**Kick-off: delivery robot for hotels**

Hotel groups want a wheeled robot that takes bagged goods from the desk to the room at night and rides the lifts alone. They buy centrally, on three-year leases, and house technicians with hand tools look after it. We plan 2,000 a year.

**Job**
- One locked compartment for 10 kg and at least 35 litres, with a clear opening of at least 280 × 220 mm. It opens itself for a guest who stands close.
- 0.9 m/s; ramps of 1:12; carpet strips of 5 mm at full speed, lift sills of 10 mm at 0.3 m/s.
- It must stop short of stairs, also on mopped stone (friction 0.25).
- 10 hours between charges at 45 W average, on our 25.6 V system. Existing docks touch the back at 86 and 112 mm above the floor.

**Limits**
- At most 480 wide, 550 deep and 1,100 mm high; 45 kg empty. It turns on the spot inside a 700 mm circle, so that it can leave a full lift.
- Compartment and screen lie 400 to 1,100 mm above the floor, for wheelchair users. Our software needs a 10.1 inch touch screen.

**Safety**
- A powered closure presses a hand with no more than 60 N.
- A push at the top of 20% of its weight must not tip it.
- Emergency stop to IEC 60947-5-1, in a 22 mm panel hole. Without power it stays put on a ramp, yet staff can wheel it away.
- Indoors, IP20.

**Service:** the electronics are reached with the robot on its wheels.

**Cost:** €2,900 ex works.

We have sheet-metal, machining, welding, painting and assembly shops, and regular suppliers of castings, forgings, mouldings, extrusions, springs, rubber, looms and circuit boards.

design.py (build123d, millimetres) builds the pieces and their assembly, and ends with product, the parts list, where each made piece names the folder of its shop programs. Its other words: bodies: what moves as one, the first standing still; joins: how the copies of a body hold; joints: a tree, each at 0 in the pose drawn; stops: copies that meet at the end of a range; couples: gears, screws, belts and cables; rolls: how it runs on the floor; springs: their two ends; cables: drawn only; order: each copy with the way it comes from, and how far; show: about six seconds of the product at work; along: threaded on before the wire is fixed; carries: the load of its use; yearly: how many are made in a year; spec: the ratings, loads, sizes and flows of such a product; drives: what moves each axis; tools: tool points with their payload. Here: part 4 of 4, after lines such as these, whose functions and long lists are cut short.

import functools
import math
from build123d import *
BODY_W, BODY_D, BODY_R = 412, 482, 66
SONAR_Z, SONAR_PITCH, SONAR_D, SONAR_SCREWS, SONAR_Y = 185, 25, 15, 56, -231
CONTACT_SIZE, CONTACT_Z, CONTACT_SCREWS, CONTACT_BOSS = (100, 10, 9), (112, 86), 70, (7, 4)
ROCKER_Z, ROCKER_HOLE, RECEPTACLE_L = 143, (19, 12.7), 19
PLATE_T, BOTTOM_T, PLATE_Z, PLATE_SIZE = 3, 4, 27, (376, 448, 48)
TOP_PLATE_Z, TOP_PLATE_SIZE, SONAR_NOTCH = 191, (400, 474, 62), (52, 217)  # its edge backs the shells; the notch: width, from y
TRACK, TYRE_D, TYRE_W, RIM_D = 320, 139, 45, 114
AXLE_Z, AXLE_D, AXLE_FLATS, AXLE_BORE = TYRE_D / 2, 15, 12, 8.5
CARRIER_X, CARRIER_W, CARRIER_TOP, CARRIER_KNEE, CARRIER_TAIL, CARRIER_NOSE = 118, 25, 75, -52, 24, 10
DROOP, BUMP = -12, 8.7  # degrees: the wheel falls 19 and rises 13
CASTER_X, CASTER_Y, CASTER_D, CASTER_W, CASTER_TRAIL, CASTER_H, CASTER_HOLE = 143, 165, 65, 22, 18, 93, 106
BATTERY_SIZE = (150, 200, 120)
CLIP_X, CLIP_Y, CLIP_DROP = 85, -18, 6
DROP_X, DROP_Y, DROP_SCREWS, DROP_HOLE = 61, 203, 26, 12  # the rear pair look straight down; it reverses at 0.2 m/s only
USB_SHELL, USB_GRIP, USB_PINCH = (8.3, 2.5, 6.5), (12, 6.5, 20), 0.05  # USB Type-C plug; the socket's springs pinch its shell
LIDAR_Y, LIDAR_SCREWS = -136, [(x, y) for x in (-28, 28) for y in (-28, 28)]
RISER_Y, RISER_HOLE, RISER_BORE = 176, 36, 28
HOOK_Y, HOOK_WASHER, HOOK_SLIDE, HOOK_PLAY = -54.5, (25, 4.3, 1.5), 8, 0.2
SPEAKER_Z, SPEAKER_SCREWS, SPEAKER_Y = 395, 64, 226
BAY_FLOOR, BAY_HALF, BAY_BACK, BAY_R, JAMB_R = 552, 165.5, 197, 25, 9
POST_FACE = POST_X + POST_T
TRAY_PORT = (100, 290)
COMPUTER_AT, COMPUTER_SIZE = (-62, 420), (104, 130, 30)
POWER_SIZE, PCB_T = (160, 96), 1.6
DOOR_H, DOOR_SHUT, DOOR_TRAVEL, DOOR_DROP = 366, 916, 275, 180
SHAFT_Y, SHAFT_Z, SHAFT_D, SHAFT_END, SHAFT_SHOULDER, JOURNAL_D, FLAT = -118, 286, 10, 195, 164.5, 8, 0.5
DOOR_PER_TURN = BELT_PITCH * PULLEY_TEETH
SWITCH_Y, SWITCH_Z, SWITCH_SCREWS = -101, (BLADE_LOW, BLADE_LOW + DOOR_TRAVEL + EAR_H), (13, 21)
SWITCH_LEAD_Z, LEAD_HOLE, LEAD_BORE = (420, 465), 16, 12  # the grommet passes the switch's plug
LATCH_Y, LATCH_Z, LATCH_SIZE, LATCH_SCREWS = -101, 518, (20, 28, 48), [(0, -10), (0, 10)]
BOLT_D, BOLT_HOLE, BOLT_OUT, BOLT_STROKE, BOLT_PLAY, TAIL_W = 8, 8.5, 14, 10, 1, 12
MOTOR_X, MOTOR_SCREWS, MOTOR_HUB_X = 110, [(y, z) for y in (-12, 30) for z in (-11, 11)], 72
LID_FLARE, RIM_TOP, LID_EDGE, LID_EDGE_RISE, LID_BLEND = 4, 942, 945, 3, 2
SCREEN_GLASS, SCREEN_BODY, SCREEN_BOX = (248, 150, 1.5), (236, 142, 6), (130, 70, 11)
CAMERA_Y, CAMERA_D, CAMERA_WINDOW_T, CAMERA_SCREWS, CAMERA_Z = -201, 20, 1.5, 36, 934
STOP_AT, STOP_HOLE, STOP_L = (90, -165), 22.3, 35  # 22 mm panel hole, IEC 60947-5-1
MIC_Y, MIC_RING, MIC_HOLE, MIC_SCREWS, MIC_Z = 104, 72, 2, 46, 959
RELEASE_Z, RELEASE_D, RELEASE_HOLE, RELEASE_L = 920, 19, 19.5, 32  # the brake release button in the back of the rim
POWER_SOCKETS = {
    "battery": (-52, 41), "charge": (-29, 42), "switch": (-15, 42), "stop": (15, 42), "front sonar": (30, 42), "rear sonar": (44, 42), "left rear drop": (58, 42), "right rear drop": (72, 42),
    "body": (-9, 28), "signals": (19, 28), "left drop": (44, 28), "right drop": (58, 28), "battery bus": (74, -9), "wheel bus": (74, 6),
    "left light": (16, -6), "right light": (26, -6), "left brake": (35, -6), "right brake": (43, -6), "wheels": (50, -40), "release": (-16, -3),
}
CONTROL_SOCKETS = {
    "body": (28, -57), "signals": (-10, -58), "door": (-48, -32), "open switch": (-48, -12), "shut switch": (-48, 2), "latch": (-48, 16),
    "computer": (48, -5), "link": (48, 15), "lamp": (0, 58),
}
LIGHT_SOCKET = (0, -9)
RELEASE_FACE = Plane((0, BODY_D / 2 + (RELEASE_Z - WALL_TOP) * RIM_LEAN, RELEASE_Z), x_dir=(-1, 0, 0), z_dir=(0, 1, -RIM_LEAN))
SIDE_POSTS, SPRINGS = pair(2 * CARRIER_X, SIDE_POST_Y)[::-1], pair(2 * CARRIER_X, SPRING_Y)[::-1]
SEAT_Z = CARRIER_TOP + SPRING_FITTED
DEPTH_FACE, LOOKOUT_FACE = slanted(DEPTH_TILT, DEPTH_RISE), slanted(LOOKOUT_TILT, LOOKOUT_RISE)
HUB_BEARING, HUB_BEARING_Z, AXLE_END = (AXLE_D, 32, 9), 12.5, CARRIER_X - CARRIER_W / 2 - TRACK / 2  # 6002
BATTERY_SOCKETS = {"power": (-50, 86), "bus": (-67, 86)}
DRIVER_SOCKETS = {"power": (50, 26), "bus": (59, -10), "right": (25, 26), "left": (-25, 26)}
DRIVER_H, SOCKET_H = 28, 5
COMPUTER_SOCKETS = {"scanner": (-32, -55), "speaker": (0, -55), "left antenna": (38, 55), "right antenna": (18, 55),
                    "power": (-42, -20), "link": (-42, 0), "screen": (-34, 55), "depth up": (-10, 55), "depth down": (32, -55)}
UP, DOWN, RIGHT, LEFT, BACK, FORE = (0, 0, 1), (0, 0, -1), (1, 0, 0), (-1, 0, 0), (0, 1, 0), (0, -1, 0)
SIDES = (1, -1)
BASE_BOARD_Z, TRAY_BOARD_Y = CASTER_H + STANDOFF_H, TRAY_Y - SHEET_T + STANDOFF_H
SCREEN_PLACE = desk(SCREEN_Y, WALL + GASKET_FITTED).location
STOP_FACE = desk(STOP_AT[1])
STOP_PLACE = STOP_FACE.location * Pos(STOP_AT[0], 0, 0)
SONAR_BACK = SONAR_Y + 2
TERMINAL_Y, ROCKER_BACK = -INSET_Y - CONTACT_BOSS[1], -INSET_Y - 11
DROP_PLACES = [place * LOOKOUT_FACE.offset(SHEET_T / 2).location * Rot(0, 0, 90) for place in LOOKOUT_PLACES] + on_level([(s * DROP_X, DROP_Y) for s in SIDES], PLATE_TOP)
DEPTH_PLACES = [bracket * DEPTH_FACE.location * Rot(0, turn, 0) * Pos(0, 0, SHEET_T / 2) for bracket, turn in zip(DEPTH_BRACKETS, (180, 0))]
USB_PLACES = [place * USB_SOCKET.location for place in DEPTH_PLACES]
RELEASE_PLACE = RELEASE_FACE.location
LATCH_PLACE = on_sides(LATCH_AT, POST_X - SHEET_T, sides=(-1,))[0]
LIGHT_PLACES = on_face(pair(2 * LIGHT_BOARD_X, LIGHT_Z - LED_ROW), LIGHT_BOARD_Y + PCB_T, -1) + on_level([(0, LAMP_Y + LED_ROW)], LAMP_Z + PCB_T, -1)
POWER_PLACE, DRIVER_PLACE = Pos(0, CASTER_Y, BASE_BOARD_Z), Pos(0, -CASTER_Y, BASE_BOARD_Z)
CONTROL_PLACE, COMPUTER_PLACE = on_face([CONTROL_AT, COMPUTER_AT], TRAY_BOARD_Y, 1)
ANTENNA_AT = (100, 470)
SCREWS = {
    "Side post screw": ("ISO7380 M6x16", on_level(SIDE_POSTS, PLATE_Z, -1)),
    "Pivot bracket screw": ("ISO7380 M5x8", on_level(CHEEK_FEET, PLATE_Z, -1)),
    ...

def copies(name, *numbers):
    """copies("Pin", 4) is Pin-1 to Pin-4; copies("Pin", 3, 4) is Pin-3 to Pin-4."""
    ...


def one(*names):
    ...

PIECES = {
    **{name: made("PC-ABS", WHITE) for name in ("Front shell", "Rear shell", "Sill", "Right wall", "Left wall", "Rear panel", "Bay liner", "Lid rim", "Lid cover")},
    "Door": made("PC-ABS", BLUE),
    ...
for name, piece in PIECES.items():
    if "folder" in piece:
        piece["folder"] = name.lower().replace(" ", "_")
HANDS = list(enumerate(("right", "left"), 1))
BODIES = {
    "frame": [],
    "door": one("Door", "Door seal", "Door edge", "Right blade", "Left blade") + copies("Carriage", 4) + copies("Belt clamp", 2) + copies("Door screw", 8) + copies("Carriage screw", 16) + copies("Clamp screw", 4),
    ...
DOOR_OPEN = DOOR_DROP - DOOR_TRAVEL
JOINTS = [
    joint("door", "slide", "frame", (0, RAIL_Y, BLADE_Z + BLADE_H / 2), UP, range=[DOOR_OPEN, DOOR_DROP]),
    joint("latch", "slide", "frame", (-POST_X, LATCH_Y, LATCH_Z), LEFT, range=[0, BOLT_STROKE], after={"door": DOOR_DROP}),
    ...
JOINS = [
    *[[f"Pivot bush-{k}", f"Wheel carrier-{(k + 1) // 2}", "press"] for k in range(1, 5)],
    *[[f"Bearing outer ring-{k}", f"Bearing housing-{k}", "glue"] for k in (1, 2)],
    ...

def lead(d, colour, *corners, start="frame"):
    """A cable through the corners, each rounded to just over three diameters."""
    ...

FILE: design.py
def twin(*corners):
    """A red and a black core side by side."""
    return [lead(1.6, colour, *[Vector(c) + Vector(1.25, 1.25, 0.8) * s for c in corners]) for s, colour in zip(SIDES, ("red", "black"))]


def heavy(plus, *corners):
    """The two cores of a 25 A lead, as far apart as the pins of its XT60 plug; the red one lies right (1) or left."""
    return [lead(3.6, colour, *[Vector(c) + (3.6 * s * plus, 0, 0) for c in corners]) for s, colour in zip(SIDES, ("red", "black"))]


def socket(place, spot, height, *beyond):
    """The point where a lead leaves its plug, and points so far straight out from the unit's mounting face."""
    return [(place * Pos(*spot, z)).position for z in (height, *beyond)]


def on_power(name, z):
    return socket(POWER_PLACE, POWER_SOCKETS[name], PCB_T + 1, z - BASE_BOARD_Z)


def on_driver(name, z):
    return socket(DRIVER_PLACE, DRIVER_SOCKETS[name], DRIVER_H + SOCKET_H, z - BASE_BOARD_Z)[::-1]


def on_battery(name, z):
    return socket(Pos(0, 0, PLATE_Z), BATTERY_SOCKETS[name], BATTERY_SIZE[2] + SOCKET_H, z - PLATE_Z)[::-1]


def on_control(name, y):
    return socket(CONTROL_PLACE, CONTROL_SOCKETS[name], PCB_T + 1, y - TRAY_BOARD_Y)


def on_computer(name, y):
    return socket(COMPUTER_PLACE, COMPUTER_SOCKETS[name], COMPUTER_SIZE[2] + 2, y - TRAY_BOARD_Y)


def on_light(k, out):
    return socket(LIGHT_PLACES[k], LIGHT_SOCKET, -2, -out)[::-1]


def on_screen(x, e, out):
    """Sockets in the front (-1) and back edge of the case under the screen."""
    return [(SCREEN_PLACE * Pos(x, e * (SCREEN_BOX[1] / 2 + y), -14)).position for y in (out, 0)]


def switch_lead(k, name, x):
    tail, z = SWITCH_Z[k] + (26, -26)[k], SWITCH_LEAD_Z[k]
    end = on_control(name, 168 + 8 * k)
    return lead(2.5, "grey", (POST_FACE + 2, SWITCH_Y, tail), (POST_FACE + 2, SWITCH_Y, tail + (z - tail) / 4), (185, SWITCH_Y, (tail + z) / 2), (185, SWITCH_Y, z), (150, SWITCH_Y, z),
                (x, 80, TRAY_PORT[1] + 6), (x, end[1].Y, TRAY_PORT[1] + 6), *end[::-1])


def looped(d, colour, start, x, y, z, end):
    """A lead of the rear shell: from its first corners out to x, up or down to z, and back into the socket at end."""
    return lead(d, colour, *start, (x, y, start[-1][2]), (x, y, z), (end[0], y, z), (*end, z - 16), (*end, BASE_BOARD_Z + PCB_T + 1))


def plug(name, pin=0):
    x, y = POWER_SOCKETS[name]
    return x + pin, CASTER_Y + y


def from_drop(k, way, out):
    """The lead leaves one end of the sensor's body."""
    return [(DROP_PLACES[k] * Pos(0, way * y, 8.5)).position for y in (9, 9 + out)]


def from_depth(k, y):
    """The lead leaves its plug sideways, and turns back as far as y."""
    start, corner = socket(USB_PLACES[k], (0, 0), USB_GRIP[2], USB_GRIP[2] + 16)
    return [start, corner, (corner.X, y, corner.Z)]


AXLE_MOUTH, CLIP_Z = TRACK / 2 + AXLE_END, TOP_PLATE_Z - CLIP_DROP
CABLES = [
    *heavy(1, *on_power("battery", 178), *on_battery("power", 178)),
    lead(3, "blue", *on_power("battery bus", 170), *on_battery("bus", 170)),
    *heavy(-1, *on_power("wheels", 181), *on_driver("power", 181)),
    lead(3, "blue", *on_power("wheel bus", 172), *on_driver("bus", 172)),
    *[lead(6, "black", (s * AXLE_MOUTH, 1.2, AXLE_Z), (s * CLIP_X, 1.2, AXLE_Z), (s * CLIP_X, 42, 108), (s * CLIP_X, 20, CLIP_Z), (s * CLIP_X, -45, CLIP_Z), (s * CLIP_X, -85, 162),
           *on_driver(hand, 162), start=f"{hand} carrier") for s, (_, hand) in zip(SIDES, HANDS)],
    *[lead(2.4, "orange", (s * AXLE_MOUTH, -3, AXLE_Z), (s * 93, -3, AXLE_Z), (s * 93, -24, 108), (s * 93, 10, 165), (s * 93, 100, 165), *on_power(f"{hand} brake", 140)[::-1], start=f"{hand} carrier")
      for s, (_, hand) in zip(SIDES, HANDS)],
    lead(4, "yellow", *on_power("stop", 150), (7, RISER_Y + 8.5, 176), (7, RISER_Y + 8.5, 250), (57, 206, 294), (57, 210, 560), (62, 210, 720), (62, 210, 916), (72, 120, 904),
         *socket(STOP_PLACE, (0, 0), -STOP_L, -STOP_L - 13)[::-1]),
    lead(3, "grey", *on_power("front sonar", SONAR_Z), (30, 150, SONAR_Z), (0, -190, SONAR_Z), (0, SONAR_BACK + 12, SONAR_Z)),
    *[lead(3, "grey", *from_drop(k - 1, -s, 11), (s * 130, -155, 246), (s * 142, -125, 246), (s * 142, 140, 246), (s * 30, 165, 262), (x, y, 262), (x, y, 178 - 8 * k), *on_power(f"{hand} drop", 140 - 8 * k)[::-1])
      for s, (k, hand), (x, y) in zip(SIDES, HANDS, ((0, RISER_Y + 10.5), (-7, RISER_Y - 6)))],
    *[lead(3, "grey", *from_drop(k + 1, 1, 12), (s * DROP_X, DROP_Y + 21, 124), *on_power(f"{hand} rear drop", 124)[::-1]) for s, (k, hand) in zip(SIDES, HANDS)],
    *[core for s, (k, hand) in zip(SIDES, HANDS) for core in twin(*on_power(f"{hand} light", 184), (s * 100, 60, 184), (s * 100, -120, 184), *on_light(2 - k, 30))],
    looped(3, "grey", [(0, -SONAR_BACK - 12, SONAR_Z), (0, 207, SONAR_Z), (14, 204, 180), (40, 217, 180)], 76, 217, 152, plug("rear sonar")),
    *[looped(3, colour, [(-13.5, TERMINAL_Y - 2.2, z), (-19, TERMINAL_Y - 2.2, z), (-31, 217, z)], x, y, top, plug("charge", pin))
      for colour, z, x, y, top, pin in zip(("red", "black"), CONTACT_Z, (-68, -54), (217, 226), (156, 150), (-2, 2))],
    *[looped(2, "red", [(3.5 * s, ROCKER_BACK - RECEPTACLE_L, ROCKER_Z), (3.5 * s, 194, ROCKER_Z), (3.5 * s, 194, 164 - 2 * s), (3.5 * s + 8, 213, 164 - 2 * s)], 34 - 2 * s, 213, 134 + 2 * s, plug("switch", 4 * s))
      for s in SIDES],
    lead(6, "red", *on_power("body", 125), (-6, RISER_Y + 3, 165), (-6, RISER_Y + 3, 270), *on_control("body", RISER_Y)[::-1]),
    lead(6, "grey", *on_power("signals", 125), (6, RISER_Y + 3, 165), (6, RISER_Y + 3, 255), *on_control("signals", RISER_Y + 3)[::-1]),
    lead(4, "black", *from_depth(0, -150), (-136, 60, 245), (-136, 110, 245), (-136, 190, 330), *on_computer("depth down", 190)[::-1]),
    lead(4, "black", *from_depth(1, 120), (7, RISER_Y - 6, 202), (7, RISER_Y - 6, 275), (-8, 198, 330), *on_computer("depth up", 198)[::-1]),
    lead(4, "orange", *on_power("release", 128), (-18, RISER_Y + 6, 150), (-7, RISER_Y + 8.5, 176), (-7, RISER_Y + 8.5, 256), (45, 206, 300), (45, 222, 560), (58, 220, 720), (58, 220, RELEASE_Z),
         (30, 220, RELEASE_Z), (30, 192, RELEASE_Z + 4), *socket(RELEASE_PLACE, (0, 0), -RELEASE_L, -RELEASE_L - 20)[::-1]),
    lead(4, "black", (0, LIDAR_Y + 42.5, 202), (0, RISER_Y - 7, 202), (0, RISER_Y - 7, 275), (-20, 190, 330), *on_computer("scanner", 190)[::-1]),
    lead(4, "black", (MOTOR_X - 16, SHAFT_Y + 111, SHAFT_Z), (MOTOR_X - 16, 160, SHAFT_Z), *on_control("door", 160)[::-1]),
    switch_lead(0, "open switch", 101), switch_lead(1, "shut switch", 107),
    lead(2.5, "orange", *[(LATCH_PLACE * Pos(0, 0, -LATCH_SIZE[2] - z)).position for z in (0, 15)], (-90, -60, 500), (104, 70, TRAY_PORT[1] - 7), (104, 184, TRAY_PORT[1] - 7), *on_control("latch", 184)[::-1]),
    lead(4, "red", *on_control("computer", 188), *on_computer("power", 188)[::-1]),
    lead(3, "blue", *on_control("link", 188), *on_computer("link", 188)[::-1]),
    *twin(*on_computer("speaker", 186), (-40, 215, 345), (0, 215, 350), (0, 215, SPEAKER_Z - 16)),
    lead(2, "black", *on_computer("left antenna", 186), (-150, 186, ANTENNA_AT[1]), (-160, *ANTENNA_AT), (-199, *ANTENNA_AT)),
    lead(2, "black", *on_computer("right antenna", 182), (-80, 182, 455), (150, 196, 445), (160, *ANTENNA_AT), (199, *ANTENNA_AT)),
    lead(6, "black", *on_computer("screen", 212), (-10, 212, 560), (57, 213, 700), (57, 213, 924), (57, 90, 924), *on_screen(50, 1, 25)),
    *twin(*on_control("lamp", 216), (64.5, 216, 560), (64.5, 216, 914), (80, 150, 914), (80, -80, 914), (40, -95, 926), *on_light(2, 16)),
    lead(3, "black", (0, CAMERA_Y + 14, CAMERA_Z - 4), (0, CAMERA_Y + 35, CAMERA_Z - 4), (-20, -110, 934), *on_screen(-20, -1, 20)),
    lead(3, "black", (0, MIC_Y - 4, MIC_Z - 7), (0, MIC_Y - 20, MIC_Z - 7), *on_screen(0, 1, 45)),
]


def put(what, way=UP, travel=40):
    return {"put": what, "from": list(way), "travel": travel}


def drive(job, first=1, last=None):
    """The step that drives these screws of one job, along their axis."""
    places = SCREWS[job][1]
    return put(copies(job, first, last or len(places)), [round(v, 3) for v in places[first - 1].z_axis.direction], 25)


def reach_in(job, way_out):
    """Steps for screws that are driven from inside the body; way_out gives the moves from a screw's place to the open."""
    return [{"put": [f"{job}-{n}"], "path": way_out(place.position)} for n, place in enumerate(SCREWS[job][1], 1)]


def bench(name, first, steps):
    """A group that is built on the bench, from its first copy on."""
    return {"group": name, "steps": [{"put": first}, *steps]}


def aside(name, first, steps, way=UP, travel=200):
    return [bench(name, first, steps), put([f"@{name}"], way, travel)]


def wheel_unit(k, hand):
    both, out, inward = (2 * k - 1, 2 * k), (RIGHT, LEFT)[k - 1], (LEFT, RIGHT)[k - 1]
    hub = [f"{part}-{k}" for part in ("Hub stator", "Hub rotor", "Hub brake", "Hub brake disc", "Tyre")] + copies("Hub bearing", *both)
    return aside(f"{hand} wheel unit", [f"Wheel carrier-{k}"], [
        put([f"Pivot bush-{both[0]}"], out, 15), put([f"Pivot bush-{both[1]}"], inward, 15), put([f"Pivot sleeve-{k}"], out), put([f"Bump buffer-{k}"]),
        put([f"Pivot bracket-{k}"], DOWN), put([f"Pivot screw-{k}"], out, 50), put([f"Pivot nut-{k}"], inward, 15),
        put(hub), put([f"Axle cap-{k}"]), drive("Cap screw", *both)])


def bridge(k):
    both, four, bolts = (2 * k - 1, 2 * k), (4 * k - 3, 4 * k), (8 * k - 7, 8 * k)
    return aside(f"bridge {k}", [f"Caster bridge-{k}"], [
        put(copies("Standoff", *four), DOWN, 15), put(copies("Clinch nut", 27 - 2 * k, 28 - 2 * k), (BACK, FORE)[k - 1], 10),
        *[put([f"Caster {part}-{n}" for part in ("plate", "fork", "wheel")], DOWN, 100) for n in both], drive("Caster screw", *bolts), put(copies("Caster nut", *four)), put(copies("Deck post", *four))], travel=100)


def lookout(k):
    return aside(f"lookout {k}", [f"Sensor bracket-{k}"], [put([f"Drop sensor-{k}"], [round(v, 3) for v in LOOKOUT_FACE.z_dir], 20), drive("Drop sensor screw", 2 * k - 1, 2 * k)], DOWN)


def eye(k, way):
    both, sight = (2 * k - 1, 2 * k), [round(v, 3) for v in DEPTH_PLACES[k - 1].z_axis.direction]
    return [*aside(f"eye {k}", [f"Camera bracket-{k}"], [put([f"Depth camera-{k}"], sight, 30), drive("Depth camera screw", *both)], way, 40),
            drive("Camera bracket screw", *both), put([f"Camera plug-{k}"], RIGHT, 10)]


def door_side(k, hand):
    out, inward, both = (RIGHT, LEFT)[k - 1], (LEFT, RIGHT)[k - 1], (2 * k - 1, 2 * k)
    return [*aside(f"{hand} bearing", [f"Bearing housing-{k}"], [put([f"Bearing outer ring-{k}", f"Bearing inner ring-{k}"], inward, 15)], out, 40), drive("Housing screw", *both),
            put([f"Pulley-{k}"], out), put([f"Pulley set screw-{k}"], UP, 8),
            *aside(f"{hand} tensioner", [f"Idler plate-{k}"], [put([f"Idler sleeve-{k}", f"Idler-{k}"], out), drive("Idler screw", k, k), put([f"Idler nut-{k}"], inward)], out, 40),
            # the endless belt is laid over both wheels while the idler is slack
            drive("Tension screw", *both), {"put": [f"Belt-{k}"], "in_place": "wound"},
            put([f"Rail-{k}"] + copies("Carriage", *both), out), drive("Rail screw", 5 * k - 4, 5 * k), put(copies("Buffer", *both), out), put([f"Belt clamp-{k}"], out),
            put([f"{hand.title()} blade-1"], out), drive("Carriage screw", 8 * k - 7, 8 * k), drive("Clamp screw", *both)]


def side_wall(k, hand):
    s, inward, hooks = SIDES[k - 1], (LEFT, RIGHT)[k - 1], (3 * k - 2, 3 * k)
    fittings = [put([f"Slot strip-{k}"], BACK, 10), put([f"Antenna-{k}"], inward), put(copies("Hook washer", *hooks), inward), drive("Hook screw", *hooks)]
    return [bench(f"{hand} side", [f"{hand.title()} wall-1"], fittings), {"put": [f"@{hand} side"], "path": [[0, HOOK_SLIDE, 0], [80 * s, 0, 0]]}]


def strap(k):
    return aside(f"strap {k}", [f"Battery strap-{k}"], [put(copies("Clinch nut", 13 + 2 * k, 14 + 2 * k), UP, 10), put([f"Battery pad-{k}"], DOWN, 130)])


ORDER = [
    # the base
    {"put": ["Bottom plate-1"]}, put(copies("Drop sensor", 3, 4)), drive("Drop sensor screw", 5, 8), put(copies("Droop buffer", 2)),
    *bridge(1), *bridge(2), drive("Bridge screw"),
    *[step for k, hand in HANDS for step in wheel_unit(k, hand)], drive("Pivot bracket screw"), put(copies("Side post", 2)), drive("Side post screw"),
    put(one("Wheel driver", "Power board"), UP, 120), drive("Base board screw"),
    # with the arms down, the free springs and their seats stand lower than the deck: it goes on unloaded, and two screws then load them
    put(copies("Wheel spring", 2)), put(copies("Spring seat", 2), UP, 60),
    *aside("deck", ["Top plate-1"], [put(copies("Preload nut", 2), DOWN, 10), put(["Riser grommet-1"]), put(copies("Body spacer", 4)), drive("Spacer screw"), put(copies("Cable clip", 2), DOWN),
                                     *eye(2, DOWN), put(["Laser scanner-1"]), drive("Scanner screw")]), drive("Top plate screw"), put(copies("Preload screw", 2), UP, 65),
    # the battery is screwed on from below while the base is light, and plugged in last, from behind
    *aside("battery", ["Battery hatch-1"], [put(["Battery-1"]), *strap(1), *strap(2), drive("Strap screw")], DOWN, 170), drive("Hatch screw"),
    # the frame
    *aside("frame", ["Floor plate-1"], [put(copies("Clinch nut", 4), DOWN), put(copies("Clinch nut", 19, 22)), put(["Riser grommet-2"]), *lookout(1), *lookout(2), drive("Sensor bracket screw"), *eye(1, UP),
                                        put(["Sill-1"]), drive("Sill screw"), put(one("Right post", "Left post") + copies("Rear post", 2), UP, 60), drive("Post foot screw")]), drive("Floor screw"),
    *aside("tray", ["Board tray-1"], [put(copies("Clinch nut", 5, 6), DOWN, 10), put(copies("Standoff", 9, 16), FORE), put(["Tray grommet-1"], FORE),
                                      put(["Control board-1"], BACK), put(one("Computer", "Computer fan"), BACK), drive("Tray board screw")], UP, 700), drive("Tray screw", 1, 2),
    # the door's drive
    *aside("door drive", ["Motor bracket-1"], [put(one("Door motor", "Door motor output"), LEFT), drive("Motor screw")], UP, 700), drive("Bracket screw"),
    put(["Cross shaft-1"], RIGHT, 420), put(["Motor set screw-1"], UP, 8),
    *aside("shelf", ["Shelf-1"], [put(copies("Clinch nut", 7, 10), LEFT), put(copies("Clinch nut", 11, 14), RIGHT)], UP, 420),
    drive("Shelf screw", 1, 4), drive("Shelf screw", 5, 8), drive("Tray screw", 3, 4),
    {"put": one("Latch", "Latch bolt"), "path": [[20, 0, 0], [0, 0, -60], [0, -200, 0]]}, drive("Latch screw"),
    *[step for k, hand in HANDS for step in door_side(k, hand)], put(copies("Post grommet", 2), LEFT, 10), put(copies("End switch", 2), RIGHT), drive("Switch screw"),
    # covers, door and bay
    put(["Lower panel-1"], FORE, 70), *reach_in("Panel screw", lambda at: [[0, 240, 0], [0, 0, 400 - round(at.Z)], [math.copysign(250, at.X), 0, 0]]),
    *aside("door", ["Door-1"], [put(["Door seal-1"]), put(["Door edge-1"], DOWN)], FORE, 160), drive("Door screw"),
    put(["Bay liner-1"], UP, 380), *reach_in("Liner screw", lambda at: [[0, 0, -70], [0, 30 - round(at.Y), 0], [math.copysign(200, at.X), 0, 0]]),
    # the lid
    *aside("rim", ["Lid rim-1"], [put(["Lamp diffuser-1"]), put(["Light board-3"]), drive("Light screw", 5, 6)]), put(["Top frame-1"], UP, 60), drive("Post head screw"),
    put(one("Release switch", "Release button"), RELEASE_FACE.z_dir), put(["Release switch nut-1"], -RELEASE_FACE.z_dir),
    *aside("lid", ["Lid cover-1"], [put(["Camera window-1"]), put(one("Stop switch", "Stop button"), STOP_FACE.z_dir, 60), put(["Stop switch nut-1"], -STOP_FACE.z_dir),
                                    put(["Screen gasket-1"], DOWN), put(one("Touch screen", "Screen face"), DOWN), put(one("Camera", "Microphone ring"), DOWN),
                                    drive("Camera screw"), drive("Microphone screw"), put(["Screen cradle-1"], DOWN), drive("Cradle screw")]),
    *reach_in("Lid screw", lambda at: [[0, 0, -110], [0, -600, 0]]),
    # closing up: what goes on from here comes off again for service with the rest left standing
    *[step for k, hand in HANDS for step in side_wall(k, hand)], drive("Wall screw"),
    *aside("back", ["Rear panel-1"], [put(["Speaker-1"], FORE), drive("Rear fitting screw")], BACK, 60), drive("Rear panel screw"),
    *aside("front skirt", ["Front shell-1"], [put(one("Right light lens", "Left light lens"), FORE), put(copies("Light board", 2), BACK), drive("Light screw", 1, 4),
                                              put(["Sonar-1"], BACK), drive("Sonar screw", 1, 2)], FORE, 260), drive("Front shell screw"),
    *aside("rear skirt", ["Rear shell-1"], [put(copies("Charge contact", 2), BACK), drive("Contact screw"), put(copies("Ring terminal", 2), FORE), put(copies("Terminal washer", 2), FORE), drive("Terminal screw"),
                                            put(["Power switch-1"], BACK), put(copies("Switch plug", 2), FORE), put(["Sonar-2"], FORE), drive("Sonar screw", 3, 4)], BACK, 260), drive("Rear shell screw"),
]

PAYLOAD_KG, WHEEL_SPEED = 10, round(math.degrees(900 / AXLE_Z))  # 0.9 m/s

product = {
    "name": "Hotel delivery robot",
    "yearly": 2000,
    "pieces": PIECES,
    "bodies": BODIES,
    "joins": JOINS,
    "joints": JOINTS,
    "stops": [
        {"joint": "door", "at": DOOR_OPEN, "between": ["Carriage-1", "Buffer-1"]},
        {"joint": "door", "at": DOOR_DROP, "between": ["Carriage-2", "Buffer-2"]},
        *[{"joint": "latch", "at": at, "between": one("Latch bolt", "Latch")} for at in (0, BOLT_STROKE)],
        *[{"joint": f"{hand} springing", "at": DROOP, "between": [f"Wheel carrier-{k}", f"Droop buffer-{k}"]} for k, hand in HANDS],
        *[{"joint": f"{hand} springing", "at": BUMP, "between": [f"Bump buffer-{k}", f"Spring seat-{k}"]} for k, hand in HANDS],
    ],
    "couples": [
        {"follows": "cross shaft", "drive": "door", "ratio": 360 / DOOR_PER_TURN, "between": ["Pulley-1", "Belt clamp-1"], "belt": "Belt-1"},
        *[{"follows": f"{hand} idler", "drive": "cross shaft", "between": [f"Idler-{k}", f"Pulley-{k}"], "belt": f"Belt-{k}"} for k, hand in HANDS],
    ],
    "springs": [{"copy": f"Wheel spring-{k}", "from": [f"{hand} carrier", [x, y, CARRIER_TOP]], "to": ["frame", [x, y, SEAT_Z]]} for (k, hand), (x, y) in zip(HANDS, SPRINGS)],
    "rolls": {"along": list(FORE), "wheels": [[f"{hand} wheel", f"Tyre-{k}"] for k, hand in HANDS] + [[f"caster wheel {k}", f"Caster wheel-{k}"] for k in range(1, 5)]},
    "drives": [
        # 0.4 N m at 0.63 A on pulleys of 12.7 gives 63 N; the bridge holds the door to 50 N going up, and to 30 N and its own 16 going down
        # the worm doesn't lock itself: with the stop pressed, a hand pushes the door off what it has caught. The latch locks it when shut
        {"joint": "door", "by": one("Door motor", "Door motor output"), "rated": 50, "peak": 50, "speed": 100},
        {"joint": "latch", "by": one("Latch", "Latch bolt"), "rated": 4, "peak": 4, "speed": 200},
        *[{"joint": f"{hand} wheel", "by": [f"Hub stator-{k}", f"Hub rotor-{k}"], "rated": 3, "peak": 9, "speed": WHEEL_SPEED, "brake": True} for k, hand in HANDS],
    ],
    "tools": [{"on": "Bay liner-1", "at": [0, 0, BAY_FLOOR], "payload_kg": PAYLOAD_KG}],
    "carries": [{"on": ["Bay liner-1"], "newtons": 10 * PAYLOAD_KG}],
    "cables": CABLES,
    "order": ORDER,
    "show": [
        {"move": {"door": DOOR_DROP}, "seconds": 1.2},
        {"move": {"latch": BOLT_STROKE}, "seconds": 0.1},
        {"move": {"roll": 600}, "seconds": 1.8},
        {"light": True, "seconds": 0.3},
        {"move": {"latch": 0}, "seconds": 0.1},
        {"move": {"door": DOOR_OPEN}, "seconds": 2},
        {"move": {"door": 0}, "seconds": 0.8},
    ],
    "spec": {"size": [BODY_W + 2 * LID_FLARE, BODY_D + 2 * LID_FLARE, 970], "grams": 35000, "volts": 25.6, "watts": 45, "run_hours": 10, "ip": 20},
}
